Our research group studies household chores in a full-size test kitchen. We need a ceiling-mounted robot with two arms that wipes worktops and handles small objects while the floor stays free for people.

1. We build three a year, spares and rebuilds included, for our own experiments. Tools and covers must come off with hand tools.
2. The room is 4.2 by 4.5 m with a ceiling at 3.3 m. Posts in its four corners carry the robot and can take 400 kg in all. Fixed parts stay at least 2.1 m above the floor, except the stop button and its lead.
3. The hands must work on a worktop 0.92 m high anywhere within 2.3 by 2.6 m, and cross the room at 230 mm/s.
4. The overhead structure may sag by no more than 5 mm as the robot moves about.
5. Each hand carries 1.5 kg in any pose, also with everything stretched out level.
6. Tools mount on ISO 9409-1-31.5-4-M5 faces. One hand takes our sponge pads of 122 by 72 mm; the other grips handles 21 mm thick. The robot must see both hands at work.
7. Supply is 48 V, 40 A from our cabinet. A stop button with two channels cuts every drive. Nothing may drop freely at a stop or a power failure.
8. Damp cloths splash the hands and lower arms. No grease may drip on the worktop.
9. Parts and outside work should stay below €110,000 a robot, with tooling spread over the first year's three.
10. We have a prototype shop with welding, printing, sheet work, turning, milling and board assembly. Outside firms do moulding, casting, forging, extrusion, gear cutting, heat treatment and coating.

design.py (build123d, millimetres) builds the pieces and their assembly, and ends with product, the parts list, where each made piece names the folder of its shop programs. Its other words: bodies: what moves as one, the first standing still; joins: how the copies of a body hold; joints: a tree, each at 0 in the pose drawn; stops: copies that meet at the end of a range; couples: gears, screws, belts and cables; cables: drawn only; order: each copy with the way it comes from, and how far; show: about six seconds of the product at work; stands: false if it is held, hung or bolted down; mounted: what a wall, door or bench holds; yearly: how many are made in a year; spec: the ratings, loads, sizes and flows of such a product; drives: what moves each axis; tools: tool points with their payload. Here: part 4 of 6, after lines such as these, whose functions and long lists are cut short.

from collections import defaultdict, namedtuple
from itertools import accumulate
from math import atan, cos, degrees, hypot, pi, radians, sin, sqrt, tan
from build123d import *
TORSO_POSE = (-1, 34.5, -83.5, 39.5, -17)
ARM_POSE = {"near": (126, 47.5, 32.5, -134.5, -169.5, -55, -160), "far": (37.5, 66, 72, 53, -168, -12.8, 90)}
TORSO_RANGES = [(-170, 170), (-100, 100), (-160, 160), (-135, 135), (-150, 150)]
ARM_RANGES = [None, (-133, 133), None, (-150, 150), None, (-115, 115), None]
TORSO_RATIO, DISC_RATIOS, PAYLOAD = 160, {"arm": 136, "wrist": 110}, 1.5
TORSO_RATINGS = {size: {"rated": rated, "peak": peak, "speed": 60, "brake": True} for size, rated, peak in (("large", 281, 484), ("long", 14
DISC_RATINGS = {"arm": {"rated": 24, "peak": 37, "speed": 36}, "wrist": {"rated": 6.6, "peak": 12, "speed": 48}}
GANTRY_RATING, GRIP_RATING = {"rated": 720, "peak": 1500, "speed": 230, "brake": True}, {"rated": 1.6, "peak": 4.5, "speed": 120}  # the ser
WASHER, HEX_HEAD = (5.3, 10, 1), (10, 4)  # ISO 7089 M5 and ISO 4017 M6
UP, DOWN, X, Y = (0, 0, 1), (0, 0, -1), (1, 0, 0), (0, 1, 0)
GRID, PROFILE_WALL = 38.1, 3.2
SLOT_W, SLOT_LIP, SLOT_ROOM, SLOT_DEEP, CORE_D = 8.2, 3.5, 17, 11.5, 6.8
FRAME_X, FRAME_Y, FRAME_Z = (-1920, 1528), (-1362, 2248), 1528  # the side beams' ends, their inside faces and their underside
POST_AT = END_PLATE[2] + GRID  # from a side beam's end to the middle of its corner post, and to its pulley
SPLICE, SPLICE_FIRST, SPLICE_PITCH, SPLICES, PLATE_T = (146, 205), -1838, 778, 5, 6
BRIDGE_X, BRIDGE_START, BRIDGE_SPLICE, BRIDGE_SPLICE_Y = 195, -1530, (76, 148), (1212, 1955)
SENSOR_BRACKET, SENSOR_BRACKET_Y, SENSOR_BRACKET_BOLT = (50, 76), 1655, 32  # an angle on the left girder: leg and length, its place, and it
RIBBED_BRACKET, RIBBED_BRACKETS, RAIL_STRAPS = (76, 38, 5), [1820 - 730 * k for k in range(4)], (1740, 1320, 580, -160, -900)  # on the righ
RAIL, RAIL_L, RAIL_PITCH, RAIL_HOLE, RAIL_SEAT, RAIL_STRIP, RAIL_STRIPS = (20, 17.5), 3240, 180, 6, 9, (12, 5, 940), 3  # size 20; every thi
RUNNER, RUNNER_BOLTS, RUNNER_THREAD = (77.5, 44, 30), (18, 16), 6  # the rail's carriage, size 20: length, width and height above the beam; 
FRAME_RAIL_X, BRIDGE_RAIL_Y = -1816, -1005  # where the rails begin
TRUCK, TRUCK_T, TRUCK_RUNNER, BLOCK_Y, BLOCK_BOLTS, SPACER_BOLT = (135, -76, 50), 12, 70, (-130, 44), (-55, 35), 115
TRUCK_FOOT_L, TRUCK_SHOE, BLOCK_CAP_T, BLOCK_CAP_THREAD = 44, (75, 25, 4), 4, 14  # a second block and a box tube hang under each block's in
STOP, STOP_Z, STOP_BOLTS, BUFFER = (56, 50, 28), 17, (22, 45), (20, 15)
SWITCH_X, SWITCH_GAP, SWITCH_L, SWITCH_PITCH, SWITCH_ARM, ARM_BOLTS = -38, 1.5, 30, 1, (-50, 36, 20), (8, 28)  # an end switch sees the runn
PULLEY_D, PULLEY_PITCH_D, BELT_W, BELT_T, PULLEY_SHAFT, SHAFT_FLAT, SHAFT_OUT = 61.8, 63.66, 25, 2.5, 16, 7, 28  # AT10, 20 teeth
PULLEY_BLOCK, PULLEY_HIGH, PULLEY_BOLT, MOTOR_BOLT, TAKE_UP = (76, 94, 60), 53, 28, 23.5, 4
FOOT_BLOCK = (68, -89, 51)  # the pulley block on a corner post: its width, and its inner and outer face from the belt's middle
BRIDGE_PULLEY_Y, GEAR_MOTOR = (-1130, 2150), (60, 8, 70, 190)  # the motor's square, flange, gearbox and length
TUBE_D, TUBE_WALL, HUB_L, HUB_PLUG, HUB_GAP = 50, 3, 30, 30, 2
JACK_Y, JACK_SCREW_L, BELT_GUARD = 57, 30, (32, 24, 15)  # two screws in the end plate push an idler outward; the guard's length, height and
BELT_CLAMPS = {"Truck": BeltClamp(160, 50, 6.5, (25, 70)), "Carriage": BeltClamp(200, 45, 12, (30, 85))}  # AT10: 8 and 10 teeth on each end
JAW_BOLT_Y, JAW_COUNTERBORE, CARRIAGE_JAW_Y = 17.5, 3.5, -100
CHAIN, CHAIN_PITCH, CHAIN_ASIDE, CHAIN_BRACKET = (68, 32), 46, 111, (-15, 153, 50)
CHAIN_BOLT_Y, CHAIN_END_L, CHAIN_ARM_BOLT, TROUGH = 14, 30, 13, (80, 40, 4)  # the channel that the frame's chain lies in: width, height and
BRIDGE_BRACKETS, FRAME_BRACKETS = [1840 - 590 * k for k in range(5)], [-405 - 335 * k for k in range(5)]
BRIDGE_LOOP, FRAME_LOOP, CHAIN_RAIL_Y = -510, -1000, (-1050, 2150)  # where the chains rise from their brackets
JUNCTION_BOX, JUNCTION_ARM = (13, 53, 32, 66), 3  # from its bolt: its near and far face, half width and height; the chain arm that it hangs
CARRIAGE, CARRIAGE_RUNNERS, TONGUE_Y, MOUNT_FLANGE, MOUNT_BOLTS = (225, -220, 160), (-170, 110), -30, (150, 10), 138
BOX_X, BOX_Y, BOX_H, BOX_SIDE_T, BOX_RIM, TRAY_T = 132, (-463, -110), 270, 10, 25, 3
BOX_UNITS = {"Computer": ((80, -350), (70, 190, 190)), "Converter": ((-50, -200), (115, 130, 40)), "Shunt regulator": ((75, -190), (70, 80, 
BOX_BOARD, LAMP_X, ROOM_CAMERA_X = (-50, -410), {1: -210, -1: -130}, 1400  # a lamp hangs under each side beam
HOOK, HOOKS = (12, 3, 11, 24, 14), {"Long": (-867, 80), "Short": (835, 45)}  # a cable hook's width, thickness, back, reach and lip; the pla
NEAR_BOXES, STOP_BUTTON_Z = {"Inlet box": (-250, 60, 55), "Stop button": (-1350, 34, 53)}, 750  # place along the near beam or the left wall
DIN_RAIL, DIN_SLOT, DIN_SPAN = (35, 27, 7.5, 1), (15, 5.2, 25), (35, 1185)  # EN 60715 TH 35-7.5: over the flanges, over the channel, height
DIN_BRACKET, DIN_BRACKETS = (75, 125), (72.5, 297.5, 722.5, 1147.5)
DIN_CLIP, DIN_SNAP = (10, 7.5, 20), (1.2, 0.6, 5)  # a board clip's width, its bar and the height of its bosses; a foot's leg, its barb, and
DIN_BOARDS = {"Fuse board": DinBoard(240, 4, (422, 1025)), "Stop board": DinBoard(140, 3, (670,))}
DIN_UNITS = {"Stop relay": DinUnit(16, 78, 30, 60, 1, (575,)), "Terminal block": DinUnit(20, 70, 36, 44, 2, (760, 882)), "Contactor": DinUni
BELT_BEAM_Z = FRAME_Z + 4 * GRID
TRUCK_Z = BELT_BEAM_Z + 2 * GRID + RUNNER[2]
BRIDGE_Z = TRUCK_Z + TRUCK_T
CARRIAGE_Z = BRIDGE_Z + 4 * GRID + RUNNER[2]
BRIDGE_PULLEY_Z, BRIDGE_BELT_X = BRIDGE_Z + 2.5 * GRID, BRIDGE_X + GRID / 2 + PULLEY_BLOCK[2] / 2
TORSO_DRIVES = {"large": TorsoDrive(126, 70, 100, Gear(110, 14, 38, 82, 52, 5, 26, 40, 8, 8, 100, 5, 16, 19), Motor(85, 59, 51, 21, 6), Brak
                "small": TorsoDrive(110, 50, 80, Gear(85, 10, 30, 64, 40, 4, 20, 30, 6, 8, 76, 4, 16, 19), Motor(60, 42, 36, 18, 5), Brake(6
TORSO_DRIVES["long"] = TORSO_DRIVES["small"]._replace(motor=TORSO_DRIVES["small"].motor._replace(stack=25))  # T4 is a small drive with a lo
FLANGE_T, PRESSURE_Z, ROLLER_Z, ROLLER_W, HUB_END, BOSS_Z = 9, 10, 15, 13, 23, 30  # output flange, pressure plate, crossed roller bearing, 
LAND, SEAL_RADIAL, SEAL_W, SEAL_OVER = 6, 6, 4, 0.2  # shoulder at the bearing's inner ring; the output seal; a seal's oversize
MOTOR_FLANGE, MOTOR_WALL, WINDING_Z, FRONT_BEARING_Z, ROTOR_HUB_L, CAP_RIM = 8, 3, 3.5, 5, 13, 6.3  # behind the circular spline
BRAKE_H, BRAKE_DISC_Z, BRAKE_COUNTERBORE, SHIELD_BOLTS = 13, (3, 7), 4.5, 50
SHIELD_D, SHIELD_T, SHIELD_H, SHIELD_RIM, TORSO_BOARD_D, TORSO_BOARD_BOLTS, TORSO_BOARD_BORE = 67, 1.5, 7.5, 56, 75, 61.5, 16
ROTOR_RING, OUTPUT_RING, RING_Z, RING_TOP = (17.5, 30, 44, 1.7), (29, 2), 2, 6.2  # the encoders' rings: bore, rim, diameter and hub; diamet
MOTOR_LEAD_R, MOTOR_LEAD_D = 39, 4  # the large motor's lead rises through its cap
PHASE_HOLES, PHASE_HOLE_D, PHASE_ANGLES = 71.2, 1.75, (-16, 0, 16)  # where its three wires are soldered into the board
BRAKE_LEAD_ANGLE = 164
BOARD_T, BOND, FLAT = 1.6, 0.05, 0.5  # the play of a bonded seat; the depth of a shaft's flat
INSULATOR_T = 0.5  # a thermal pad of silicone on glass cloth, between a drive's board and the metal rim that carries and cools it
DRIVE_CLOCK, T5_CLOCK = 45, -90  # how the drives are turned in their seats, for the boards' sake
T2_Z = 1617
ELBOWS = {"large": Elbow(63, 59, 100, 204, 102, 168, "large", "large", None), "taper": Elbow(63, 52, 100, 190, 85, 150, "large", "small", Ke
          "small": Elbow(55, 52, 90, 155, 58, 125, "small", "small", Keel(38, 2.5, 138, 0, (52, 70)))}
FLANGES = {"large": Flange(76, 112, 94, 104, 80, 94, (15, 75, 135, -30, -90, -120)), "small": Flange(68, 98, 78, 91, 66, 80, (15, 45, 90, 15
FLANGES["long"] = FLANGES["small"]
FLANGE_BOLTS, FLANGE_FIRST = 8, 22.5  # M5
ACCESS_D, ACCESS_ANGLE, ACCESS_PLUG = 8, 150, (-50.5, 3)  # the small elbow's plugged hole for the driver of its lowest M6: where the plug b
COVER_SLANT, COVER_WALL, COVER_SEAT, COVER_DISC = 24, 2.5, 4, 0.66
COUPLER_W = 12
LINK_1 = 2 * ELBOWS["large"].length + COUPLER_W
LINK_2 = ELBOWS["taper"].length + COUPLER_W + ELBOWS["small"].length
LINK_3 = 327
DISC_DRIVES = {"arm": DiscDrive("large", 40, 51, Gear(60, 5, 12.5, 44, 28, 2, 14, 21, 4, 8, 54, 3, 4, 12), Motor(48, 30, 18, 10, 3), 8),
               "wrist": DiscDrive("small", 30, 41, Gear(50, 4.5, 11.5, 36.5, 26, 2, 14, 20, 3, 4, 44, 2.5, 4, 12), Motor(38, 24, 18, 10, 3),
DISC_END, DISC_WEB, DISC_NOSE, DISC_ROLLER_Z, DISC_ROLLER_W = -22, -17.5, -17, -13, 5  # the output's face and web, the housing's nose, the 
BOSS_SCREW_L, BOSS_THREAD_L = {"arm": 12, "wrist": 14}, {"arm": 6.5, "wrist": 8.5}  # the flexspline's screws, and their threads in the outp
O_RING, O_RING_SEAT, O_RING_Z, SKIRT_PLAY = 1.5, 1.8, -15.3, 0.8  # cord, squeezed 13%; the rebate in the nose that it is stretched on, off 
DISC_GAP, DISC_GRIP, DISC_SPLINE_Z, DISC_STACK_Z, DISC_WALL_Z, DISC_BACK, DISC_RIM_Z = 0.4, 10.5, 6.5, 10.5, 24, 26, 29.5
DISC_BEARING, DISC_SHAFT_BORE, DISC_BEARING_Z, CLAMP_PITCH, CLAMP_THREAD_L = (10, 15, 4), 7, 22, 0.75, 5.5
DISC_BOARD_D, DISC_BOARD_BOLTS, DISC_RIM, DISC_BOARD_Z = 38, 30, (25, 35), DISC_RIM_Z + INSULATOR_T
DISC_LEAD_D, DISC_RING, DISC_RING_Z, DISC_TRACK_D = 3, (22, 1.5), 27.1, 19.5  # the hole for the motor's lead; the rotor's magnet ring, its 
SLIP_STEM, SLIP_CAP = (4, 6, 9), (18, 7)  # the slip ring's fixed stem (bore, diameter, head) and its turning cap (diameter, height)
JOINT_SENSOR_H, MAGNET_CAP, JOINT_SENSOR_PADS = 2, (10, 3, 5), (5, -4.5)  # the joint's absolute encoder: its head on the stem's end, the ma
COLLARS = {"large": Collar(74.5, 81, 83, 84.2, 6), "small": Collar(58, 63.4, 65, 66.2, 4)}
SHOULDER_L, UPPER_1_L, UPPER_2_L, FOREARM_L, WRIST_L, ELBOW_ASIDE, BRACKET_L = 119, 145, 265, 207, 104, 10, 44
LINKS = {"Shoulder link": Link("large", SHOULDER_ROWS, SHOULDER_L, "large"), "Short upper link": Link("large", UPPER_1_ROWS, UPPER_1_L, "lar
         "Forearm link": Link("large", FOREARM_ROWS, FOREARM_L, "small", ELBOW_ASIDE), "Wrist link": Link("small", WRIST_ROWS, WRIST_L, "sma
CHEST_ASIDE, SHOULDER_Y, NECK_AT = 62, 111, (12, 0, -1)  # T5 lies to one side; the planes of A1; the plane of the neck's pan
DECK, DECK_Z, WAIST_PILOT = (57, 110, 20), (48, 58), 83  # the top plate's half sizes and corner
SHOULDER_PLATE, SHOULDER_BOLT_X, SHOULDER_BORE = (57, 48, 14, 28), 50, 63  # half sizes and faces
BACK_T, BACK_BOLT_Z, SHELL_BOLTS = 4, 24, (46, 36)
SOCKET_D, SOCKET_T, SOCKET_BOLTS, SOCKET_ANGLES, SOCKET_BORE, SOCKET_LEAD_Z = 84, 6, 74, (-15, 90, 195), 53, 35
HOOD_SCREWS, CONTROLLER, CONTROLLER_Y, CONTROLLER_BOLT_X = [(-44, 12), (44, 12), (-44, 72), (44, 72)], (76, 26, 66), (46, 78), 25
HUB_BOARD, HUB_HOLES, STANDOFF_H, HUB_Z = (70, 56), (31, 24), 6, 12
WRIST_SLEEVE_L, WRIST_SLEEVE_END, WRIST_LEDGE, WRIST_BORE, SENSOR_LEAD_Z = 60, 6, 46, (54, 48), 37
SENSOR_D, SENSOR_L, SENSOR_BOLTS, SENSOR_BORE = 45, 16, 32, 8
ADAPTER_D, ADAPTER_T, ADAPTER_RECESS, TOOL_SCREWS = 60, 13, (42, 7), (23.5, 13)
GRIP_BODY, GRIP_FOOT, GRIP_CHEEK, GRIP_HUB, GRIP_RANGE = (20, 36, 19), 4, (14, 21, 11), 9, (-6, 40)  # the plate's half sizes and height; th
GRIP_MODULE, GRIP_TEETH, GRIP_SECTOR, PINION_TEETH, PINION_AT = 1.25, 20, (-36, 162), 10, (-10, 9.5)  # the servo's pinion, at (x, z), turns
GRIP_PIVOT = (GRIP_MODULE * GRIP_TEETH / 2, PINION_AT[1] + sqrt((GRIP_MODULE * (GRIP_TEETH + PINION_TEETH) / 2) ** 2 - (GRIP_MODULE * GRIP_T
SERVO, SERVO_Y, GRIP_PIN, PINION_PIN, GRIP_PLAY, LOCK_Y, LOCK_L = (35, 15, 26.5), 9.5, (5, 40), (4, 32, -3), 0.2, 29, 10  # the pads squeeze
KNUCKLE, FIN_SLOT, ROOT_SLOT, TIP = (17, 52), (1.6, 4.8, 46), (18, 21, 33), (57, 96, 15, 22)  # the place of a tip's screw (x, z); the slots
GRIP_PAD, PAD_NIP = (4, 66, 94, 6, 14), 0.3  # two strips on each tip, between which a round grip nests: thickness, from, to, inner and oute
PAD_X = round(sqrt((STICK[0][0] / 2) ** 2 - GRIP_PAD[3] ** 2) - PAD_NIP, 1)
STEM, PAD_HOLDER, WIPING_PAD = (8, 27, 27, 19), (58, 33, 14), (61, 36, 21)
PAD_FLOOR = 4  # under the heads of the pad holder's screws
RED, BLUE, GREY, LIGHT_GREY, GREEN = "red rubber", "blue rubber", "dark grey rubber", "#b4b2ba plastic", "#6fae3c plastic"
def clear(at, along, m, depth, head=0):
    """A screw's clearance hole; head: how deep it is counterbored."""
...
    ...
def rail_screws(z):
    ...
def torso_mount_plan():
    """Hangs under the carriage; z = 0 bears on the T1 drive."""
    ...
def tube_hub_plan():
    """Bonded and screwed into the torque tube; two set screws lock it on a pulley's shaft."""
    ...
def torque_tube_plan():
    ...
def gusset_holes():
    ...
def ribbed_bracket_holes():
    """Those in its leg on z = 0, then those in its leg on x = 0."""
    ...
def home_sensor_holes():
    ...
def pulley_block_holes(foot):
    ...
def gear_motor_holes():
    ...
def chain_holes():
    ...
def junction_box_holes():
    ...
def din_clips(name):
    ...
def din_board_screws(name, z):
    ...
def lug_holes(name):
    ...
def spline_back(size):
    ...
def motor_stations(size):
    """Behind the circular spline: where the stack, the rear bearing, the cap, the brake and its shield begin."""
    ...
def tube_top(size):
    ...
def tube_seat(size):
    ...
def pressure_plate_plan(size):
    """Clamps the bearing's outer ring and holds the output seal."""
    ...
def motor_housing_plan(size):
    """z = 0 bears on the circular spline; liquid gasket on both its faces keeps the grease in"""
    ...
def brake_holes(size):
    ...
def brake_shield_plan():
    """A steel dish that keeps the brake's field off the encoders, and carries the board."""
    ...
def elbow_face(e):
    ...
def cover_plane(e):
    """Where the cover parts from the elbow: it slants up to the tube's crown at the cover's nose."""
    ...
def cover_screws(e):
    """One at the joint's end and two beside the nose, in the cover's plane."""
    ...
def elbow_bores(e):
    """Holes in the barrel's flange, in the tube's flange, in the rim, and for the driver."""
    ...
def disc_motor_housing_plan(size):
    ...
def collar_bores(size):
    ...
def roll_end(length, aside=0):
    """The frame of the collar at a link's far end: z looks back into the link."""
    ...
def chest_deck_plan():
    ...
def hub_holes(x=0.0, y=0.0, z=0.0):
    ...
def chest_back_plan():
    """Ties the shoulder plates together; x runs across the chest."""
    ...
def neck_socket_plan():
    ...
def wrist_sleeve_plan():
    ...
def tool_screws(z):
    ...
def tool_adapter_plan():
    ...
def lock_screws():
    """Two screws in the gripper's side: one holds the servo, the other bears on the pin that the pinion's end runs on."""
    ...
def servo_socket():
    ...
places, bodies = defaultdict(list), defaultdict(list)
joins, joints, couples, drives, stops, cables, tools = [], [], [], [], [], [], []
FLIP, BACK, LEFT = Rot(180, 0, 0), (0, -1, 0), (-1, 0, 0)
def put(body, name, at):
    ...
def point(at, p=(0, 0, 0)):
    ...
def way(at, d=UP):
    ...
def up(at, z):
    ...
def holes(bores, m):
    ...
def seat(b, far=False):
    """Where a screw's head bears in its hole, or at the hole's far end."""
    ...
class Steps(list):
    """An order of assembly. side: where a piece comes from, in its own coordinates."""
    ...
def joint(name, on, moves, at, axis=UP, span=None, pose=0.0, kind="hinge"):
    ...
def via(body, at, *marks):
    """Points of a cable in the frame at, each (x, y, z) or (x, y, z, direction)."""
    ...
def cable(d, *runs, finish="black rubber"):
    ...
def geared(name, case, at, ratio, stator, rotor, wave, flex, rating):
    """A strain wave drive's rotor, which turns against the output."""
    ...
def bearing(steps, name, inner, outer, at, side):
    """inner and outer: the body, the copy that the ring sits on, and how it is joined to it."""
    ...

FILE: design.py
# ---------------------------------------------------------------- one torso drive
def torso_drive(name, size, case, at, out, out_at):
    """at: the drive's frame on the body that holds its case; out_at: on the body that it turns."""
    d, own, spin, back = TORSO_DRIVES[size], size.title(), f"{name} rotor", up(at, spline_back(size))
    shared = "large" if size == "large" else "small"
    s = shared.title()
    g, z, steps, lid, motor, core = d.gear, motor_stations(size), Steps(), Steps(), Steps(), Steps()
    steps.fit(case, f"{s} gear housing", at)
    bearing(steps, f"{s} roller bearing", (out,), (case,), up(at, ROLLER_Z), DOWN)
    pressure = lid.fit(case, f"{s} pressure plate", at)
    lid.fit(case, f"{s} output seal", up(at, PRESSURE_Z + 0.5), UP, 10, (pressure, "press"))
    steps.group(f"{name} pressure plate", lid, at, DOWN, 20)
    steps.screws(case, "Sunk screw M4x12", at, pressure_plate_plan(size)[1])
    flange = steps.fit(out, f"{s} output flange", out_at, DOWN)
    steps.fit(out, f"{s} inner plate", out_at)
    flex = steps.fit(out, f"{s} flexspline", up(out_at, spline_back(size)))
    steps.screws(out, f"Cap screw M{g.m}x{25 if size == 'large' else 20}", out_at, [clear(p, DOWN, g.m, g.boss_t) for p in circle(g.bolts, g.count, 0, BOSS_Z + g.boss_t)])
    steps.fit(case, f"{s} circular spline", back)
    housing = motor.fit(case, f"{own} motor housing", back)
    motor.fit(case, "Input seal", up(back, 0.5 + SEAL_W) * FLIP, UP, 10, (housing, "press"))  # its lip faces the gear's grease
    shaft = core.fit(spin, f"{own} rotor shaft", back)
    rotor_ = core.fit(spin, f"{own} rotor", up(back, z.stack), DOWN, 50, (shaft, "glue"))
    bearing(core, "Shaft bearing", (spin, shaft, "press"), (case, housing, "glue"), up(back, FRONT_BEARING_Z), DOWN)
    rear = bearing(core, "Shaft bearing", (spin, shaft, "press"), (case,), up(back, z.bearing), UP)
    stator_ = motor.fit(case, f"{own} stator", up(back, z.stack), UP, 50, (housing, "glue"))
    motor.group(f"{name} rotor", core, at, UP, 70)
    joins.append([rear[1], motor.fit(case, f"{s} motor cap", up(back, z.cap - motor_stations(shared).cap)), "glue"])
    bores, brake, shield = motor_housing_plan(size)[1], up(back, z.brake), up(back, z.shield)
    motor.screws(case, "Sunk screw M3x6", back, holes(bores, 3))
    motor.unit([(case, f"{s} brake body"), (spin, f"{s} brake disc")], brake)
    motor.screws(case, "Cap screw M3x12", brake, brake_holes(size))
    motor.fit(case, "Brake shield", shield)
    motor.screws(case, "Cap screw M3x6", shield, holes(brake_shield_plan()[1], 3))
    motor.fit(spin, "Rotor encoder ring", up(shield, RING_Z), UP, 20, (shaft, "press"))
    wave = motor.fit(spin, f"{s} wave generator", back, DOWN, 30, (shaft, "glue"))
    steps.group(f"{name} motor", motor, at, UP, 30)
    steps.screws(case, f"Cap screw M{g.rim_m}x{g.width + 16 if size == 'large' else 25}", back, holes(bores, g.rim_m))
    tube = steps.fit(out, "Long cable tube" if size == "long" else "Cable tube", up(out_at, tube_seat(size)), UP, 135, (flange, "glue"))
    steps.fit(out, "Output encoder ring", up(out_at, tube_top(size)), UP, 20, (tube, "press"))
    steps.fit(out, "Cable bush", up(out_at, tube_top(size)), UP, 10, (tube, "press"))
    board = up(shield, SHIELD_H)
    steps.fit(case, "Torso insulator", up(board, -INSULATOR_T), UP, 20)
    steps.fit(case, "Torso board", board, UP, 20)
    steps.screws(case, "Cap screw M2.5x6", board, [clear(p, DOWN, 2.5, BOARD_T) for p in circle(TORSO_BOARD_BOLTS, 3, 60, BOARD_T)])
    rim, beside, under_board = PHASE_HOLES / 2, d.can / 2 + 3.5, z.shield + SHIELD_H
    if size == "large":
        cable(MOTOR_LEAD_D, via(case, back, (MOTOR_LEAD_R, 0, z.cap, UP), (MOTOR_LEAD_R, 0, z.brake + 8, UP), (rim, 0, under_board, UP)), finish=RED)
    else:
        cable(3, via(case, back, (d.motor.d / 2 - 1, 0, z.lead, X), (d.can / 2, 0, z.lead, X), (beside, 0, z.lead + 8, UP), (rim, 0, under_board, UP)), finish=RED)
    cable(1.5, via(case, brake * Rot(0, 0, BRAKE_LEAD_ANGLE), (d.brake.d / 2, 0, 7, X), (rim + 1.5, 0, BRAKE_H, UP), (rim, 0, BRAKE_H + SHIELD_H, UP)))
    geared(name, case, at, TORSO_RATIO, stator_, rotor_, wave, flex, TORSO_RATINGS[size])
    return steps


# ---------------------------------------------------------------- one disc drive
def disc_drive(name, size, case, at, out, out_at):
    d, s, spin = DISC_DRIVES[size], size.title(), f"{name} rotor"
    g, steps, core, motor = d.gear, Steps(), Steps(), Steps()
    nose = steps.fit(case, f"{s} drive housing", at)
    bearing(steps, f"{s} roller bearing", (out,), (case,), up(at, DISC_ROLLER_Z), DOWN)
    steps.fit(case, f"{s} clamp ring", at, DOWN, 15)
    steps.fit(case, f"{s} O-ring", up(at, O_RING_Z - O_RING / 2), DOWN, 10, (nose, "press"))
    output = steps.fit(out, f"{s} drive output", out_at, DOWN, 30)
    steps.fit(out, f"{s} inner plate", out_at, UP, 30)
    flex = steps.fit(out, f"{s} flexspline", up(out_at, DISC_SPLINE_Z), UP, 30)
    steps.screws(out, f"Cap screw M{g.m}x{BOSS_SCREW_L[size]}", out_at, [clear(p, DOWN, g.m, g.boss_t) for p in circle(g.bolts, g.count, 0, DISC_SPLINE_Z - g.length + g.boss_t)])
    steps.fit(case, f"{s} circular spline", up(at, DISC_SPLINE_Z), UP, 20)
    shaft = core.fit(spin, "Disc shaft", at)
    rotor_ = core.fit(spin, f"{s} rotor", up(at, DISC_STACK_Z), DOWN, 50, (shaft, "glue"))
    wave = core.fit(spin, f"{s} wave generator", up(at, DISC_SPLINE_Z), DOWN, 40, (shaft, "glue"))
    rear = bearing(core, "Disc bearing", (spin, shaft, "press"), (case,), up(at, DISC_BEARING_Z), UP)
    bearing(steps, "Disc bearing", (spin, shaft, "press"), (out, output, "glue"), up(at, DISC_END), DOWN)
    steps.group(f"{name} rotor", core, at, UP, 45)
    housing = motor.fit(case, f"{s} motor housing", at)
    joins.append([rear[1], housing, "glue"])
    stator_ = motor.fit(case, f"{s} stator", up(at, DISC_STACK_Z), DOWN, 30, (housing, "glue"))
    steps.group(f"{name} motor", motor, at, UP, 35)
    steps.screws(case, f"Cap screw M{g.rim_m}x30", at, holes(disc_motor_housing_plan(size)[1], g.rim_m))
    steps.fit(spin, "Disc encoder ring", up(at, DISC_RING_Z), UP, 15, (shaft, "glue"))
    steps.fit(case, "Disc insulator", up(at, DISC_RIM_Z), UP, 15)
    board = steps.fit(case, "Disc board", up(at, DISC_BOARD_Z), UP, 15)
    steps.screws(case, "Cap screw M2x6", at, [clear(p, DOWN, 2, BOARD_T) for p in circle(DISC_BOARD_BOLTS, 2, 90, DISC_BOARD_Z + BOARD_T)])
    stem, cap = steps.unit([(case, "Slip ring stem"), (out, "Slip ring cap")], at, DOWN)
    end, top = up(at, DISC_END - SLIP_CAP[1]), DISC_BOARD_Z + BOARD_T
    sensor, magnet = steps.fit(case, "Joint encoder head", end, DOWN, 10), steps.fit(out, "Joint encoder magnet", end, DOWN, 10)
    joins.extend([[stem, board, "glue"], [cap, output, "glue"], [sensor, stem, "glue"], [magnet, cap, "glue"]])
    cable(0.9, via(case, end, (0, 0, 0, UP)), via(case, at, (0, 0, top, UP), (2.2, -2.2, top + 3, (1, -1, 0)), (*JOINT_SENSOR_PADS, top, DOWN)), finish=BLUE)
    cable(2, via(case, at, (-DISC_BOARD_BOLTS / 2, 0, DISC_WALL_Z - 0.5), (-DISC_BOARD_BOLTS / 2, 0, DISC_BOARD_Z)), finish=RED)
    geared(name, case, at, DISC_RATIOS[size], stator_, rotor_, wave, flex, DISC_RATINGS[size])
    return steps


def disc_joint(steps, name, size, parent, child, piece, span, pose, axis, case_first=True, ring_=None):
    """A drive between two collars, each given as (body, frame with z into the collar). piece: the steps that make the child, or its name and place."""
    (case, at), (out, collar_at) = (parent, child) if case_first else (child, parent)
    c = DISC_DRIVES[size].collar
    joint(name, parent[0], child[0], parent[1], Vector(way(parent[1].inverse(), axis)), span, pose)
    steps.group(f"{name} drive", disc_drive(name, size, case, at, out, collar_at * FLIP), parent[1], DOWN, 50)
    screw_ = f"Sunk screw M3x{DISC_DRIVES[size].screw}"
    steps.screws(parent[0], screw_, parent[1], collar_bores(c))
    if isinstance(piece, Steps):
        steps.group(child[0], piece, child[1], UP, 50)
    else:
        steps.append({"put": [put(child[0], *piece)], "from": way(child[1]), "travel": 50})
    steps.screws(child[0], screw_, child[1], collar_bores(c))
    steps.fit(parent[0], ring_ or f"{c.title()} joint ring", parent[1], in_place="opened")


order = Steps()

# ---------------------------------------------------------------- frame
along_x, along_y = (lambda *p: frame(p, Y, X)), (lambda *p: frame(p, LEFT, Y))
side_y = {-1: FRAME_Y[0] - GRID, 1: FRAME_Y[1] + GRID}  # the middles of the near and the back beam
post_x = {e: FRAME_X[e > 0] + e * POST_AT for e in (-1, 1)}
end_x = {e: post_x[e] + 2 * e * GRID for e in (-1, 1)}
on_side = lambda s, x, z: Pos(x, side_y[s], z) * Rot(0, 0, 90 - 90 * s)  # y looks out of the room
inside = lambda s, x, z: on_side(s, x, z) * frame((0, -GRID, 0), X, BACK)
under = lambda s, x, y: on_side(s, x, FRAME_Z) * frame((0, y, 0), X, DOWN)


def nut_places(spots, bores, slot=X, turned_over=False):
    """Under the holes of these copies. slot: the slots' direction in the piece's own coordinates."""
    return [p * (frame(b.at, slot, b.along) if turned_over else frame(Vector(b.at) + Vector(b.along) * b.depth, slot, -Vector(b.along))) for p in spots for b in bores]


def bolt_on(steps, body, name, at, bores, slot=X, screw_="Button screw M8x16"):
    """A piece that is bolted to slot nuts; without a slot, they are in place already."""
    spots = at if isinstance(at, list) else [at]
    if slot:
        steps.nuts(body, nut_places(spots, bores, slot))
    names = steps.fit(body, name, at, tuple(-Vector(bores[0].along)), 70)
    steps.fit(body, screw_, [p * seat(b) for p in spots for b in bores], UP, bores[0].depth + 20)
    return names


def lay_rail(steps, body, rider, at, runners, switches):
    """A rail along the x of at, with its carriages and a buffer at each end. switches: the side of its end switches, or 0. Returns the buffers and the carriages."""
    steps.fit(body, "Rail strip", [at * Pos((k + 0.5) * RAIL_L / RAIL_STRIPS, 0, -SLOT_LIP - RAIL_STRIP[1]) for k in range(RAIL_STRIPS)], X, 4200)
    steps.fit(body, "Rail", at)
    steps.screws(body, "Cap screw M5x20", at, [clear(p, DOWN, 5, RAIL_SEAT) for p in rail_screws(RAIL_SEAT)])
    riding = steps.fit(rider, "Runner", [at * Pos(x, 0, 0) for x in runners], X, RAIL_L)
    buffers = []
    for end, side in ((at * Pos(-BUFFER[1], 0, 0) * Rot(0, 0, 180), -switches), (at * Pos(RAIL_L + BUFFER[1], 0, 0), switches)):
        stop = Steps()
        stop.fit(body, "Stop block", end)
        buffers.append(stop.fit(body, "Buffer", end * frame((0, 0, STOP_Z), Y, LEFT), UP, 15))
        if switches:
            arm = end * frame((0, side * STOP[1] / 2, STOP_Z), X, (0, side, 0))
            end_switches[body].append(arm * Pos(SWITCH_X, 0, SWITCH_GAP - (STOP[1] - RUNNER[1]) / 2))
            stop.fit(body, "Switch arm", arm)
            stop.screws(body, "Cap screw M4x12", arm, holes(switch_arm_plan()[2], 4))
            stop.fit(body, "End switch", end_switches[body][-1], UP, 15)
            stop.fit(body, "Switch nut", arm * Pos(SWITCH_X, 0, PLATE_T), UP, SWITCH_L)
        steps.nuts(body, [end * Pos(x, 0, 0) for x in STOP_BOLTS], 500)
        steps.group(buffers[-1].replace("Buffer-", "stop "), stop, at, UP, 50)
        steps.screws(body, "Cap screw M8x25", end, holes(stop_block_plan()[2], 8))
    return buffers, riding


def slide(name, on, moves, at, runners, buffers, riding):
    span = [RUNNER[0] / 2 - runners[0], RAIL_L - RUNNER[0] / 2 - runners[-1]]
    joint(name, on, moves, at * Pos(sum(runners) / len(runners), 0, RAIL[1] / 2), X, span, kind="slide")
    stops.extend({"joint": name, "at": v, "between": [r, b]} for v, r, b in zip(span, (riding[0], riding[-1]), buffers))


def gear_motor(steps, name, body, at):
    parts = steps.unit([(body, "Gear motor case"), (f"{name} pulley", "Gear motor output")], at, UP, 40)
    steps.screws(body, "Cap screw M5x16", at, gear_motor_holes())
    drives.append({"joint": name, "by": parts, **GANTRY_RATING})


def block_with_pulley(steps, body, spin, at, foot, pulley_, side=None):
    bores = pulley_block_holes(foot)
    if not foot:
        steps.nuts(body, nut_places([at], bores))
    name = steps.unit([(body, "Foot block" if foot else "Side block"), (spin, pulley_)], at, side or (Y if foot else UP), 150)[1]
    steps.screws(body, "Cap screw M8x120" if foot else "Cap screw M8x70", at, bores)
    return name


def corner_plate_at(e, s):
    """Two of the four are turned over."""
    return frame((post_x[e], side_y[s], FRAME_Z - PLATE_T * (e == s)), (-e, 0, 0), (0, 0, e * s))


end_plate_at = lambda e, s: frame((post_x[e] - e * GRID, side_y[s], FRAME_Z), (0, -e, 0), (-e, 0, 0))
end_holes, corner_holes = end_plate_plan()[2], corner_plate_plan()[2]
din = frame((end_x[1] - GRID - PLATE_T, 0, FRAME_Z + 2 * GRID), BACK, LEFT)
frame_runners = sorted(sx * BRIDGE_X + k * TRUCK_RUNNER - FRAME_RAIL_X for sx in (-1, 1) for k in (-1, 1))
near_box = {name: under(-1, x, GRID / 2) for name, (x, _, _) in NEAR_BOXES.items() if name != "Stop button"}
mounted, frame_stops, end_switches, camera_at = [], {}, defaultdict(list), inside(1, ROOM_CAMERA_X, FRAME_Z + GRID)
lamp_at, hook_at = {s: under(s, x, -GRID / 2) for s, x in LAMP_X.items()}, {name: under(1, x, GRID / 2) * Rot(0, 0, 180) for name, (x, _) in HOOKS.items()}
frame_chain_y, beam_top = side_y[-1] + GRID / 2 - CHAIN_ASIDE, BELT_BEAM_Z + 2 * GRID
for s in (1, -1):
    side = Steps()
    side.fit("frame", "Side beam", along_x(FRAME_X[0], side_y[s], FRAME_Z + 2 * GRID))
    side.fit("frame", "Belt beam", along_x(FRAME_X[0], side_y[s], BELT_BEAM_Z + GRID), Y)
    bolt_on(side, "frame", "Splice plate", [inside(s, SPLICE_FIRST + k * SPLICE_PITCH, FRAME_Z + 3 * GRID) for k in range(SPLICES)], splice_plate_plan()[2])
    frame_stops[s] = lay_rail(side, "frame", "bridge", Pos(FRAME_RAIL_X, side_y[s] - s * GRID / 2, BELT_BEAM_Z + 2 * GRID), frame_runners, int(s < 0))
    side.nuts("frame", [lamp_at[s]])
    if s > 0:
        side.nuts("frame", list(hook_at.values()))
        side.nuts("frame", [camera_at], 200)
    else:
        bolt_on(side, "frame", "Chain bracket", [under(s, x, -GRID / 2) * Rot(0, 0, -90) for x in FRAME_BRACKETS], chain_bracket_plan()[2][:2], slot=Y)
        for name, at in near_box.items():
            bolt_on(side, "frame", name, at * Rot(0, 0, 180), lug_holes(name))
    for e in (-1, 1):
        guard = on_side(s, FRAME_X[e > 0] - e * BELT_GUARD[0] / 2, beam_top)
        side.nuts("frame", [*nut_places([corner_plate_at(e, s)], corner_holes[:2], LEFT, e == s), *nut_places([guard], belt_guard_holes(), (e * s, 0, 0))], 150)
        side.fit("frame", "End plate", end_plate_at(e, s), DOWN)
        side.screws("frame", "Cap screw M8x25", end_plate_at(e, s), end_holes[4:6])
        side.fit("frame", "Belt guard", guard)
        side.screws("frame", "Cap screw M8x25", guard, belt_guard_holes())
    jacks = [end_plate_at(-1, s) * Pos(*b.at) for b in end_holes[6:]]  # they push the idler's block outward, which tightens the belt
    side.fit("frame", "Lock nut", jacks, UP, 20)
    side.fit("frame", f"Hex screw M6x{JACK_SCREW_L}", [up(at, JACK_SCREW_L - POST_AT + FOOT_BLOCK[0] / 2) for at in jacks], UP, 40)
    order.group("back side" if s > 0 else "near side", side, Pos(), DOWN, 300)

for e in (-1, 1):
    order.fit("frame", "Corner post", [on_side(s, post_x[e], FRAME_Z) for s in (-1, 1)], DOWN, 200)
    mounted.append(order.fit("frame", "End beam", along_y(end_x[e], FRAME_Y[0] - 3 * GRID, FRAME_Z + 2 * GRID), (-e, 0, 0)))
    if e > 0:
        bolt_on(order, "frame", "DIN bracket", [din * Pos(x, 0, -PLATE_T) for x in DIN_BRACKETS], din_bracket_plan()[2][:2])
    for s in (-1, 1):
        order.nuts("frame", nut_places([up(end_plate_at(e, s), -2 * GRID)], end_holes[:4], (-e * s, 0, 0)), 170)
        order.screws("frame", "Cap screw M8x90", end_plate_at(e, s), end_holes[:4], path=[(0, 0, 105), (0, -300, 0)])
        order.nuts("frame", nut_places([corner_plate_at(e, s)], corner_holes[2:], BACK, e == s), 380)
        order.fit("frame", "Corner plate", corner_plate_at(e, s), (0, 0, -e * s))
        order.screws("frame", "Button screw M8x16", corner_plate_at(e, s), corner_holes, e == s)
din_rail = order.fit("frame", "DIN rail", din)
order.fit("frame", "Button screw M4x6", [din * Pos(x + s * DIN_SLOT[2], 0, DIN_RAIL[3]) for x in DIN_BRACKETS for s in (-1, 1)], UP, 20)
for name, u in DIN_UNITS.items():
    order.fit("frame", name, [din * Pos(x, 0, 0) for x in u.places], UP, 120, (din_rail, "snap"))
for name, b in DIN_BOARDS.items():
    spots = [din * Pos(x, 0, DIN_CLIP[2]) for x in b.places]
    order.fit("frame", "DIN clip", [din * Pos(x + clip, 0, 0) for x in b.places for clip in din_clips(name)], UP, 120, (din_rail, "snap"))
    order.fit("frame", name, spots)
    order.fit("frame", "Cap screw M3x8", [at * Pos(*p) for at in spots for p in din_board_screws(name, BOARD_T)], path=[way(din, (0, 0, 60)), way(din, (0, -300, 0))])
stop_button_at = frame((end_x[-1] - GRID, NEAR_BOXES["Stop button"][0], STOP_BUTTON_Z), BACK, X)
mounted.append(order.fit("frame", "Stop button", stop_button_at))  # on the left wall, where a hand reaches it
order.fit("frame", "Signal lamp", list(lamp_at.values()), UP, 30)
for name, at in hook_at.items():
    order.fit("frame", f"{name} cable hook", at, UP, 30)
order.append({"put": [put("frame", name, camera_at) for name in ("Room camera", "Room camera front")], "from": way(camera_at), "travel": 100})
pulley_at = lambda e, s: frame((post_x[e], side_y[s] + s * GRID / 2, BELT_BEAM_Z + PULLEY_HIGH), X, BACK)
foot_block_at = lambda e, s: pulley_at(e, s) * Rot(0, 90 + 90 * s, 0)  # z looks out of the room
frame_pulleys = {1: block_with_pulley(order, "frame", "Y pulley", foot_block_at(1, 1), True, "Tube pulley")}
shaft, hubs = Steps(), [up(foot_block_at(1, s) * FLIP, HUB_GAP - FOOT_BLOCK[1]) for s in (1, -1)]
tube_at, y_motor = up(hubs[0], HUB_L), up(foot_block_at(1, -1), FOOT_BLOCK[2])
tube = shaft.fit("Y pulley", "Torque tube", tube_at)
for at in hubs:
    shaft.fit("Y pulley", "Tube hub", at, DOWN, 40, (tube, "glue"))
shaft.screws("Y pulley", "Cap screw M6x16", tube_at, torque_tube_plan()[1])
order.group("torque tube", shaft, tube_at, UP, 40)
frame_pulleys[-1] = block_with_pulley(order, "frame", "Y pulley", foot_block_at(1, -1), True, "Through pulley", UP)
for at in hubs:
    order.fit("Y pulley", "Set screw", [at * frame((SHAFT_FLAT + 16, 0, b.at[2]), UP, X) for b in tube_hub_plan()[1][:2]], UP, 25)
gear_motor(order, "Y", "frame", y_motor)
slide("Y", "frame", "bridge", Pos(FRAME_RAIL_X, side_y[1] - GRID / 2, BELT_BEAM_Z + 2 * GRID), frame_runners, *frame_stops[1])
joint("Y pulley", "frame", "Y pulley", pulley_at(1, 1))

# ---------------------------------------------------------------- bridge
truck_holes, frame_belts = truck_plate_plan()[2], {}
for s, word in ((1, "back"), (-1, "near")):
    idler = block_with_pulley(order, "frame", f"{word} idler", foot_block_at(-1, s), True, "Idler pulley")
    joint(f"{word} idler", "frame", f"{word} idler", pulley_at(-1, s))
    jaw_at = on_side(s, 0, BELT_BEAM_Z + PULLEY_HIGH + PULLEY_D / 2) * Pos(0, GRID / 2, 0)
    order.fit("bridge", "Truck clamp", up(jaw_at, -BELT_CLAMPS["Truck"].t))
    belt_ = order.fit("frame", "Frame belt", pulley_at(-1, s), in_place="threaded")
    frame_belts[s] = (belt_, order.fit("bridge", "Truck jaw", up(jaw_at, BELT_T)))
    order.screws("bridge", "Cap screw M5x25", up(jaw_at, BELT_T), truck_jaw_plan()[2][:4])
    couples.append({"follows": f"{word} idler", "drive": "Y pulley", "between": [idler, frame_pulleys[s]], "belt": belt_})
    for sx in (-1, 1):
        truck = on_side(s, sx * BRIDGE_X, TRUCK_Z)
        order.fit("bridge", "Truck plate", truck)
        order.screws("bridge", "Cap screw M5x12", truck, truck_holes[:8])
        order.screws("bridge", "Cap screw M5x35", truck, [b for b in truck_holes[8:12] if b.at[0] * s * sx < 0])
        blocks = [truck * along_y(k * 1.5 * GRID, BLOCK_Y[0], TRUCK_T + GRID / 2) for k in (-1, 1)]
        order.fit("bridge", "Truck block", blocks, Y)
        order.fit("bridge", "Cap screw M8x50", [truck * Pos(k * 2 * GRID, BLOCK_BOLTS[1], TRUCK_T + GRID) for k in (-1, 1)])
        order.fit("bridge", "Truck foot", [at * Pos(0, -GRID, 0) for at in blocks], DOWN)
        order.fit("bridge", "Truck shoe", [at * Pos(0, -1.5 * GRID - TRUCK_SHOE[1] / 2, 0) for at in blocks], DOWN)
        stack_bolts = [at * frame(b.at, X, Y) for at in blocks for b in holes(truck_stack_bores(), 8)]
        order.fit("bridge", "Truck nut", [up(at, -2 * GRID - TRUCK_SHOE[2]) * FLIP for at in stack_bolts], BACK, 40)
        order.fit("bridge", "Cap screw M8x90", stack_bolts, UP, 100)
        if sx > 0:
            caps = [at * Rot(0, 180, 0) for at in blocks]
            order.fit("bridge", "Block cap", caps)
            order.fit("bridge", "Bright screw M8x16", [at * seat(b) for at in caps for b in block_cap_plan()[2]], UP, 25)
    spacer = on_side(s, 0, BRIDGE_Z) * along_x(-truck_spacer_plan()[1] / 2, BLOCK_BOLTS[0], GRID / 2)
    order.fit("bridge", "Truck spacer", spacer, Y)
    order.screws("bridge", "Cap screw M8x50", spacer, truck_spacer_plan()[2])
couples.insert(0, {"follows": "Y pulley", "drive": "Y", "ratio": -round(360 / (pi * PULLEY_PITCH_D), 3), "between": [frame_pulleys[1], frame_belts[1][1]], "belt": frame_belts[1][0]})
bridge_runners, bridge_stops = [y - BRIDGE_RAIL_Y for y in CARRIAGE_RUNNERS], {}
bridge_rail = lambda sx: frame((sx * BRIDGE_X, BRIDGE_RAIL_Y, BRIDGE_Z + 4 * GRID), Y)
bridge_pulley = lambda y: frame((BRIDGE_BELT_X, y, BRIDGE_PULLEY_Z), Y, X)
on_girder = lambda sx, y, z: frame((sx * BRIDGE_X - GRID / 2, y, BRIDGE_Z + z), BACK, LEFT)  # on its left face
chain_arms = [frame((BRIDGE_X, y, BRIDGE_Z - GRID), X, DOWN) for y in BRIDGE_BRACKETS]
junction_at, home_at = chain_arms[JUNCTION_ARM] * Pos(CHAIN_ASIDE + CHAIN_BOLT_Y, 0, PLATE_T), frame((-BRIDGE_X - GRID / 2, SENSOR_BRACKET_Y - PLATE_T, BRIDGE_Z + GRID), BACK)
for sx in (-1, 1):
    girder = Steps()
    girder.fit("bridge", "Bridge beam", along_y(sx * BRIDGE_X, BRIDGE_START, BRIDGE_Z + 2 * GRID))
    bridge_stops[sx] = lay_rail(girder, "bridge", "carriage", bridge_rail(sx), bridge_runners, int(sx < 0))
    if sx < 0:
        plates, plate_holes = [on_girder(sx, y, 2 * GRID) for y in BRIDGE_SPLICE_Y], bridge_plate_plan()[2]
        angle_at, angle_holes = home_at * Pos(-PLATE_T, 0, SENSOR_BRACKET[1] / 2) * FLIP, holes(sensor_bracket_plan()[2], 8)
        girder.nuts("bridge", [*nut_places(plates, plate_holes), *nut_places([angle_at], angle_holes)])
        bolt_on(girder, "bridge", "Bridge plate", plates, plate_holes, None, "Bright screw M8x16")
        bolt_on(girder, "bridge", "Sensor bracket", angle_at, angle_holes, None, "Bright screw M8x16")
        girder.unit([("bridge", "Home sensor"), ("bridge", "Home sensor pin")], home_at, X)
        girder.screws("bridge", "Cap screw M4x25", home_at, home_sensor_holes())
        bolt_on(girder, "bridge", "Chain end", frame((-BRIDGE_X, frame_chain_y, BRIDGE_Z), X, DOWN), chain_holes(), slot=Y)
    else:
        straps, strap_holes = [on_girder(sx, y, 0) for y in RAIL_STRAPS], rail_strap_plan()[2]
        ribbed, ribbed_holes = [on_girder(sx, y, GRID) * Rot(0, 0, -90) for y in RIBBED_BRACKETS], ribbed_bracket_holes()
        girder.fit("bridge", "Chain rail", along_y(BRIDGE_X, CHAIN_RAIL_Y[0], BRIDGE_Z - GRID / 2), BACK)
        girder.nuts("bridge", [*nut_places(straps, strap_holes), *nut_places(ribbed, ribbed_holes[:2], Y)])
        bolt_on(girder, "bridge", "Rail strap", straps, strap_holes, None, "Bright screw M8x16")
        bolt_on(girder, "bridge", "Ribbed bracket", ribbed, ribbed_holes[:2], None, "Bright screw M8x16")
        girder.fit("bridge", "Chain rail", along_y(BRIDGE_X - GRID, CHAIN_RAIL_Y[0], BRIDGE_Z + 1.5 * GRID), X)
        girder.nuts("bridge", nut_places(ribbed, ribbed_holes[2:], Y))
        girder.fit("bridge", "Bright screw M8x16", [at * seat(b) for at in ribbed for b in ribbed_holes[2:]], UP, 40)
        bolt_on(girder, "bridge", "Chain arm", chain_arms, holes(chain_arm_plan()[2], 8), Y, "Bright screw M8x16")
        bolt_on(girder, "bridge", "Junction box", junction_at, junction_box_holes(), None, "Button screw M8x12")
        bridge_idler = block_with_pulley(girder, "bridge", "X idler", bridge_pulley(BRIDGE_PULLEY_Y[1]), False, "Idler pulley")
        bridge_driver = block_with_pulley(girder, "bridge", "X pulley", bridge_pulley(BRIDGE_PULLEY_Y[0]) * Rot(0, 0, 180), False, "Drive pulley")
        gear_motor(girder, "X", "bridge", up(bridge_pulley(BRIDGE_PULLEY_Y[0]), PULLEY_BLOCK[2] / 2) * Rot(0, 0, 180))
    gussets = {(s, k): frame((sx * BRIDGE_X + k * GRID / 2, side_y[s] + s * BLOCK_BOLTS[0], BRIDGE_Z + GRID), (k, 0, 0)) for s in (-1, 1) for k in (-1, 1)}
    for s in (-1, 1):
        girder.nuts("bridge", [gussets[s, k] * frame((0, 0, GRID / 2), (0, s * k, 0), X) for k in (-1, 1)], 280)
    order.group("right girder" if sx > 0 else "left girder", girder, Pos(), UP, 200)
    for s in (-1, 1):
        order.fit("bridge", "Gusset", [gussets[s, k] for k in (-1, 1)], path=[(0, 0, 20), (0, 300 * s, 0)])
    order.fit("bridge", "Cap screw M8x55", [at * seat(gusset_holes()[0]) for at in gussets.values()])
    for k in (-1, 1):
        order.fit("bridge", "Button screw M8x16", [gussets[s, k] * seat(gusset_holes()[1]) for s in (-1, 1)], path=[(30 * k, 0, 0), (0, 0, 250)])
slide("X", "bridge", "carriage", bridge_rail(1), bridge_runners, *bridge_stops[1])
joint("X pulley", "bridge", "X pulley", bridge_pulley(BRIDGE_PULLEY_Y[0]))
joint("X idler", "bridge", "X idler", bridge_pulley(BRIDGE_PULLEY_Y[1]))

# ---------------------------------------------------------------- carriage
carriage, carriage_holes = Pos(0, 0, CARRIAGE_Z), carriage_plate_plan()[2]
jaw_at = frame((BRIDGE_BELT_X, CARRIAGE_JAW_Y, BRIDGE_PULLEY_Z + PULLEY_D / 2), Y)
order.fit("carriage", "Carriage clamp", up(jaw_at, -BELT_CLAMPS["Carriage"].t))
bridge_belt = order.fit("bridge", "Bridge belt", bridge_pulley(BRIDGE_PULLEY_Y[0]), in_place="threaded")
carriage_jaw = order.fit("carriage", "Carriage jaw", up(jaw_at, BELT_T))
couples += [{"follows": "X pulley", "drive": "X", "ratio": -round(360 / (pi * PULLEY_PITCH_D), 3), "between": [bridge_driver, carriage_jaw], "belt": bridge_belt},
            {"follows": "X idler", "drive": "X pulley", "between": [bridge_idler, bridge_driver], "belt": bridge_belt}]
order.fit("carriage", "Carriage plate", carriage)
order.fit("carriage", "Washer", [carriage * seat(b) for b in carriage_holes[:16]], UP, 10)
order.screws("carriage", "Cap screw M5x18", up(carriage, WASHER[2]), carriage_holes[:16])
order.screws("carriage", "Cap screw M5x80", carriage, carriage_holes[16:24])
box, tray, floor = Steps(), Steps(), up(carriage, -BOX_H - PLATE_T)
tray_at, tray_holes = up(floor, PLATE_T + STANDOFF_H), box_tray_plan()[2]
tray.fit("carriage", "Box tray", tray_at)
for name, ((x, y), _) in BOX_UNITS.items():
    tray.fit("carriage", name, tray_at * Pos(x, y, TRAY_T))
tray.screws("carriage", "Cap screw M4x10", tray_at, holes(tray_holes, 4))
tray.fit("carriage", "Board spacer", [tray_at * Pos(*p) for p in hub_holes(*BOX_BOARD, TRAY_T)])
tray.fit("carriage", "Hub board", tray_at * Pos(*BOX_BOARD, TRAY_T + STANDOFF_H))
tray.screws("carriage", "Cap screw M3x14", tray_at, [clear(p, UP, 3, TRAY_T) for p in hub_holes(*BOX_BOARD)])
tray.fit("carriage", "Nut", [tray_at * Pos(*p) for p in hub_holes(*BOX_BOARD, TRAY_T + STANDOFF_H + BOARD_T)], UP, 15)
box.fit("carriage", "Box floor", floor)
box.fit("carriage", "Board spacer", [floor * Pos(*p) for p in tray_screws(PLATE_T)])
box.group("tray", tray, floor)
box.screws("carriage", "Cap screw M3x14", tray_at, tray_holes[:4])
box.fit("carriage", "Box side", [floor * frame((x, 0, PLATE_T), Y, X) for x in (-BOX_X, BOX_X - BOX_SIDE_T)], Y)
box.screws("carriage", "Cap screw M5x16", floor, holes(box_floor_plan()[2], 5))
order.group("electronics box", box, floor, DOWN, 400)
order.screws("carriage", "Cap screw M5x20", carriage, carriage_holes[24:30])
trough_at, chain_end = along_x(FRAME_BRACKETS[-1] - CHAIN_BRACKET[2] / 2, frame_chain_y, FRAME_Z), carriage * frame((BRIDGE_X + CHAIN_ASIDE, TONGUE_Y, TRUCK_T), Y)
order.fit("frame", "Chain trough", trough_at, Y, 50)
order.screws("frame", "Sunk screw M4x10", trough_at, holes(trough_plan()[2], 4))
bridge_chain, frame_chain = frame((BRIDGE_X + CHAIN_ASIDE, BRIDGE_BRACKETS[1], BRIDGE_Z - GRID), Y), Pos(FRAME_BRACKETS[0], frame_chain_y, FRAME_Z + TROUGH[2])
for body, at, screw_ in (("bridge", bridge_chain, "Button screw M8x12"), ("frame", frame_chain, "Button screw M8x16")):
    order.fit(body, f"{body.title()} chain", at, in_place="threaded")  # laid in place, with the cables threaded through it
    order.screws(body, screw_, at, chain_holes())
order.fit("carriage", "Chain end", chain_end)
order.screws("carriage", "Button screw M8x16", chain_end, chain_holes())

# ---------------------------------------------------------------- torso
t1 = Pos(0, 0, T2_Z) * Rot(0, 0, TORSO_POSE[0])
t2 = t1 * Rot(0, TORSO_POSE[1], 0)
t3 = t2 * Pos(0, 0, -LINK_1) * Rot(0, TORSO_POSE[2], 0)
t4 = t3 * Pos(0, 0, -LINK_2) * Rot(0, TORSO_POSE[3], 0)
wide, narrow = ELBOWS["large"].offset, ELBOWS["small"].offset
chest = t4 * Pos(0, -2 * narrow, -LINK_3) * Rot(0, 0, TORSO_POSE[4]) * Pos(0, CHEST_ASIDE, 0)
elbows = [("base", "large", t1 * frame((0, -wide, 0), UP, Y)), ("link 1", "large", t2 * frame((0, -wide, 0), DOWN, BACK)), ("link 1", "large", t2 * frame((0, -wide, -LINK_1), UP, BACK)),
          ("link 2", "taper", t3 * frame((0, -wide, 0), DOWN, Y)), ("link 2", "small", t3 * frame((0, -narrow, -LINK_2), UP, Y)), ("link 3", "small", t4 * frame((0, -narrow, 0), DOWN, BACK))]
tube_end = lambda size, at: at * frame((ELBOWS[size].length, 0, ELBOWS[size].offset), UP, X)
flange_screw = lambda size: "Cap screw M5x16" if size == "large" else "Cap screw M5x14"


def tube_screws(steps, body, size, at):
    """They go in through the opening under the cover, and so does the driver, in line with each, but for the small elbow's lowest, which it reaches through a plugged hole."""
    e = ELBOWS[size]
    for b in elbow_bores(e)[1]:
        steps.screws(body, "Cap screw M6x16", at, [b], True, [(-25, 0, 0), (85 - e.length, -b.at[1], e.offset - b.at[2]), (0, 0, 120)])
    for b in elbow_bores(e)[3]:
        steps.fit(body, "Hole plug", at * frame((ACCESS_PLUG[0], *b.at[1:]), Y, X), DOWN, 15, (f"Small elbow-{len(places['Small elbow'])}", "press"))


def elbow_on_tube(steps, body, size, at):
    steps.fit(body, f"{size.title()} elbow", at, LEFT, 30)
    tube_screws(steps, body, size, at)


t1_case, t1_out, robot = Pos(0, 0, T2_Z + ELBOWS["large"].length), tube_end(*elbows[0][1:]), Steps()
joint("T1", "carriage", "base", t1_case, UP, TORSO_RANGES[0], TORSO_POSE[0])
mount_at = up(t1_case, FLANGES["large"].span)
robot.fit("carriage", "Torso mount", mount_at)
robot.group("T1 drive", torso_drive("T1", "large", "carriage", t1_case, "base", t1_out), t1_case, DOWN)
robot.screws("carriage", "Cap screw M5x16", mount_at, holes(torso_mount_plan()[1], 5))
elbow_on_tube(robot, *elbows[0])
for k in range(3):
    (case, size, at), (out, out_size, out_at) = elbows[2 * k: 2 * k + 2]
    name, drive, half = f"T{k + 2}", ELBOWS[size].barrel_drive, elbow_face(ELBOWS[size])
    joint(name, case, out, at, (0, 0, round(Vector(way(at)).dot(Vector(way(t1, Y))))), TORSO_RANGES[k + 1], TORSO_POSE[k + 1])
    robot.group(f"{name} drive", torso_drive(name, "long" if name == "T4" else drive, case, up(at, -half) * Rot(0, 0, DRIVE_CLOCK), out, up(out_at, half) * FLIP), at, DOWN)
    robot.screws(case, flange_screw(drive), at, elbow_bores(ELBOWS[size])[0], True)
    link_ = Steps()
    link_.fit(out, f"{out_size.title()} elbow", out_at)
    if k < 2:
        link_.fit(out, f"{ELBOWS[out_size].tube_drive.title()} coupler", up(tube_end(out_size, out_at), COUPLER_W / 2), UP, 30)
        tube_screws(link_, out, out_size, out_at)
        elbow_on_tube(link_, *elbows[2 * k + 2])
    robot.group(out, link_, out_at, UP, 30)
    robot.screws(out, "Cap screw M5x16", out_at, elbow_bores(ELBOWS[out_size])[0], True)
t5_out, t5_case = tube_end(*elbows[5][1:]), chest * Pos(0, -CHEST_ASIDE, LINK_3 - ELBOWS["small"].length) * FLIP
joint("T5", "link 3", "chest", t5_case, DOWN, TORSO_RANGES[4], TORSO_POSE[4])
robot.group("T5 drive", torso_drive("T5", "small", "chest", t5_case * Rot(0, 0, T5_CLOCK), "link 3", t5_out), t5_case, UP, 30)
tube_screws(robot, *elbows[5])
tie_at = t2 * Pos(0, -wide - 28, -LINK_1) * Rot(0, -TORSO_POSE[1], 0) * frame((0, 0, 0), LEFT, Y)
robot.fit("link 1", "Cable tie", tie_at, join=("Large gear housing-3", "tie"), in_place="tied")
for body, size, at in elbows:
    lid = at * cover_plane(ELBOWS[size]).location
    robot.fit(body, f"{size.title()} cover", lid, UP, 30)
    robot.fit(body, "Cap screw M3x10", [lid * Pos(u, v, COVER_SEAT) for u, v in cover_screws(ELBOWS[size])], UP, 45)

# ---------------------------------------------------------------- waist
deck, deck_holes, hood = up(chest, DECK_Z[0]), chest_deck_plan()[2], Steps()
shoulders = {s: chest * frame((0, -s * SHOULDER_Y, 0), (-s, 0, 0), (0, s, 0)) for s in (1, -1)}
robot.fit("chest", "Waist sleeve", chest * Pos(0, -CHEST_ASIDE, DECK_Z[1]), DOWN)
robot.fit("chest", "Chest deck", deck, DOWN)
robot.screws("chest", "Cap screw M5x55", deck, holes(deck_holes, 5)[:FLANGE_BOLTS])


# ---------------------------------------------------------------- arms and tools
def wrist(body, at):
    steps = Steps()
    sleeve = steps.fit(body, "Wrist sleeve", at)
    steps.fit(body, "Force sensor", up(at, WRIST_SLEEVE_L))
    steps.screws(body, "Cap screw M4x12", at, holes(wrist_sleeve_plan()[1], 4), True)
    steps.fit(body, "Sensor amplifier", up(at, WRIST_LEDGE), DOWN, 60, (sleeve, "glue"))
    steps.fit(body, "Tool adapter", up(at, WRIST_SLEEVE_L + SENSOR_L))
    steps.screws(body, "Cap screw M5x12", up(at, WRIST_SLEEVE_L + SENSOR_L), holes(tool_adapter_plan()[1], 5))
    return steps, sleeve


def gripper(arm, body, at):
    (px, pz), (kx, kz), steps = GRIP_PIVOT, KNUCKLE, Steps()
    shaft, sides = at * Pos(PINION_AT[0], 0, PINION_AT[1]), {"driven finger": at * Rot(0, 0, 180), "following finger": at}
    housing = steps.fit(body, "Gripper body", at)
    holding, locking = (at * frame(b.at, Y, LEFT) for b in lock_screws())
    steps.inserts(body, housing, [locking])
    parts = steps.unit([(body, "Servo case"), ("grip pinion", "Servo output")], shaft, Y, 55)
    steps.fit(body, "Servo plug", shaft * servo_socket(), UP, 10, (parts[0], "press"))
    steps.fit(body, "Pinion pin", shaft * frame((0, PINION_PIN[2], 0), X, BACK), UP, 40)
    steps.fit(body, "Thumb screw", [holding, up(locking, LOCK_L + PINION_PIN[0] / 2 - GRIP_BODY[0] - PINION_AT[0])], UP, 20)
    fingers = {}
    for finger_, side in sides.items():
        bushed = Steps()
        fingers[finger_] = bushed.fit(finger_, finger_.capitalize(), side)
        bushed.inserts(finger_, fingers[finger_], [side * frame((kx, -GRIP_HUB, kz), X, BACK)])
        first = (0.5, 0, 4) if finger_ == "driven finger" else (2.8, 0, 0)  # out of its teeth
        steps += [{"group": finger_, "steps": bushed}, {"put": ["@" + finger_], "path": [way(side, first), way(side, (0, 0, 40))]}]
        steps.fit(body, "Long pin", side * frame((px, GRIP_PIN[1] / 2, pz), X, BACK), UP, 55, (housing, "glue"))
    arm.group("gripper", steps, at, UP, 30)
    arm.fit(body, "Cap screw M3x12", [at * Pos(*p) for p in tool_screws(GRIP_FOOT)], UP, 40)
    for finger_, side in sides.items():
        tip = Steps()
        name = tip.fit(finger_, "Finger tip", side)
        tip.fit(finger_, "Grip pad", [side * frame((PAD_X, k * sum(GRIP_PAD[3:]) / 2, 0), UP, X) for k in (-1, 1)], DOWN, 10, (name, "glue"))
        arm.group(f"tip of the {finger_}", tip, at, UP, 30)
        arm.fit(finger_, "Cap screw M3x18", side * frame((kx, GRIP_HUB, kz), X, Y), UP, 35)
    joint("grip", body, "driven finger", sides["driven finger"] * Pos(px, 0, pz), Y, GRIP_RANGE)
    for name, axis_at, gear, ratio in (("following finger", at * Pos(px, 0, pz), fingers["following finger"], -1), ("grip pinion", shaft, parts[1], -GRIP_TEETH / PINION_TEETH)):
        joint(name, body, name, axis_at, BACK)
        couples.append({"follows": name, "drive": "grip", "ratio": ratio, "between": [gear, fingers["driven finger"]]})
    drives.append({"joint": "grip", "by": parts, **GRIP_RATING})
    tools.append({"on": housing, "at": point(at, (0, 0, sum(GRIP_PAD[1:3]) / 2)), "payload_kg": PAYLOAD})


towards, away = frame((0, 0, 0), DOWN, Y), frame((0, 0, 0), UP, BACK)  # a link that ends at a pitch joint, and one that starts there
arms = {}
for side, s in (("near", 1), ("far", -1)):
    a, body = ARM_POSE[side], [f"{side} {n}" for n in ("shoulder", "upper arm 1", "upper arm 2", "forearm", "wrist 1", "wrist 2", "hand")]
    f1 = chest * Pos(0, -s * (SHOULDER_Y + SHOULDER_L), 0) * Rot(s * 90, 0, 0) * Rot(0, 0, a[0])
    f2 = f1 * Rot(0, a[1], 0)
    f3 = f2 * Rot(0, 0, a[2]) * Pos(0, 0, UPPER_1_L + UPPER_2_L)
    f4 = f3 * Rot(0, a[3], 0)
    f5 = f4 * Pos(0, -ELBOW_ASIDE, FOREARM_L + WRIST_L) * Rot(0, 0, a[4])
    f6 = f5 * Rot(0, a[5], 0)
    hand = up(f6, WRIST_L) * Rot(0, 0, a[6])
    links = [("Shoulder link", f1 * towards), ("Short upper link", f2 * away), ("Long upper link", f3 * towards), ("Forearm link", f4 * away), ("Wrist link", f5 * towards), ("Wrist link", f6 * away)]
    barrels = [at for _, at in links]
    ends = [at * roll_end(LINKS[name].length, LINKS[name].aside) for name, at in links]
    (tool_side, sleeve), arm = wrist(body[6], hand), Steps()
    arm.fit("chest", "Shoulder plate", shoulders[s])
    collars = [(shoulders[s], ends[0]), (barrels[0], barrels[1]), (ends[1], ends[2]), (barrels[2], barrels[3]), (ends[3], ends[4]), (barrels[4], barrels[5]), (ends[5], hand)]
    axes = [way(f1), way(f2, Y), way(f3), way(f4, Y), way(f5), way(f6, Y), way(hand)]
    for k, (near, far) in enumerate(collars):
        disc_joint(arm, f"{side} A{k + 1}", "arm" if k < 4 else "wrist", (body[k - 1] if k else "chest", near), (body[k], far), links[k] if k < 6 else tool_side,
                   ARM_RANGES[k], a[k], axes[k], k not in (2, 6), "Wrist ring" if k == 6 else None)
    arm.fit(body[6], "Wide tape" if s > 0 else "Narrow tape", hand, join=(sleeve, "glue"), in_place="wound")
    face = up(hand, WRIST_SLEEVE_L + SENSOR_L + ADAPTER_T)
    if s > 0:
        gripper(arm, body[6], face * Rot(0, 0, 180))
        arm.fit(body[6], "Camera stick", face * Rot(0, 0, 180), UP, 60)
    else:
        arm.fit(body[6], "Pad stem", face, UP, 30)
        holder = arm.fit(body[6], "Pad holder", up(face, STEM[1]), UP, 30)
        arm.fit(body[6], "Cap screw M3x35", [face * Pos(*p) for p in tool_screws(STEM[1] + PAD_FLOOR)], UP, 60)
        pad = arm.fit(body[6], "Wiping pad", up(face, STEM[1] + PAD_HOLDER[2]), UP, 30, (holder, "glue"))  # on hook-and-loop tape, so that it comes off
        tools.append({"on": holder, "at": point(face, (0, 0, STEM[1] + PAD_HOLDER[2] + WIPING_PAD[2])), "payload_kg": PAYLOAD})
    robot.group(f"{side} arm", arm, chest, DOWN, 120)
    for b in holes(deck_holes, 5)[FLANGE_BOLTS:]:
        robot.screws("chest", "Cap screw M5x14", deck, [b] * (b.at[1] * s < 0), path=[(0, 0, 22), (4 * b.at[0], 0, 0)])
    arms[side] = (body, hand, links, face)

# ---------------------------------------------------------------- chest
robot.fit("chest", "Arm controller", [chest * Pos(0, y, DECK_Z[1]) for y in CONTROLLER_Y], X, 120)
robot.screws("chest", "Cap screw M3x12", deck, holes(deck_holes, 3)[:4])

hood_at = up(chest, DECK_Z[1])
hood.inserts("chest", hood.fit("chest", "Controller hood", hood_at), [hood_at * Pos(x, y, 0) * FLIP for x, y in HOOD_SCREWS])
robot.group("hood", hood, hood_at, UP, 75)
robot.screws("chest", "Cap screw M3x10", deck, holes(deck_holes, 3)[4:])
socket = chest * Pos(*NECK_AT)
lined = Steps()
lined.fit("chest", "Cable bush", socket * frame((-COLLARS["small"].link / 2, 0, SOCKET_LEAD_Z), Y, LEFT), UP, 10, (lined.fit("chest", "Neck socket", socket), "press"))
robot.group("neck socket", lined, socket, DOWN, 70)
robot.screws("chest", "Cap screw M4x14", socket, holes(neck_socket_plan()[1], 4), True)
back_at = chest * frame((-SHOULDER_PLATE[0], 0, 0), BACK, LEFT)
hub_at = back_at * Pos(0, HUB_Z, BACK_T + STANDOFF_H)
robot.fit("chest", "Chest back", back_at)
robot.screws("chest", "Button screw M4x10", back_at, holes(chest_back_plan()[2], 4))
robot.fit("chest", "Board spacer", [back_at * Pos(*p) for p in hub_holes(0, HUB_Z, BACK_T)], UP, 15)
robot.fit("chest", "Hub board", hub_at, UP, 20)
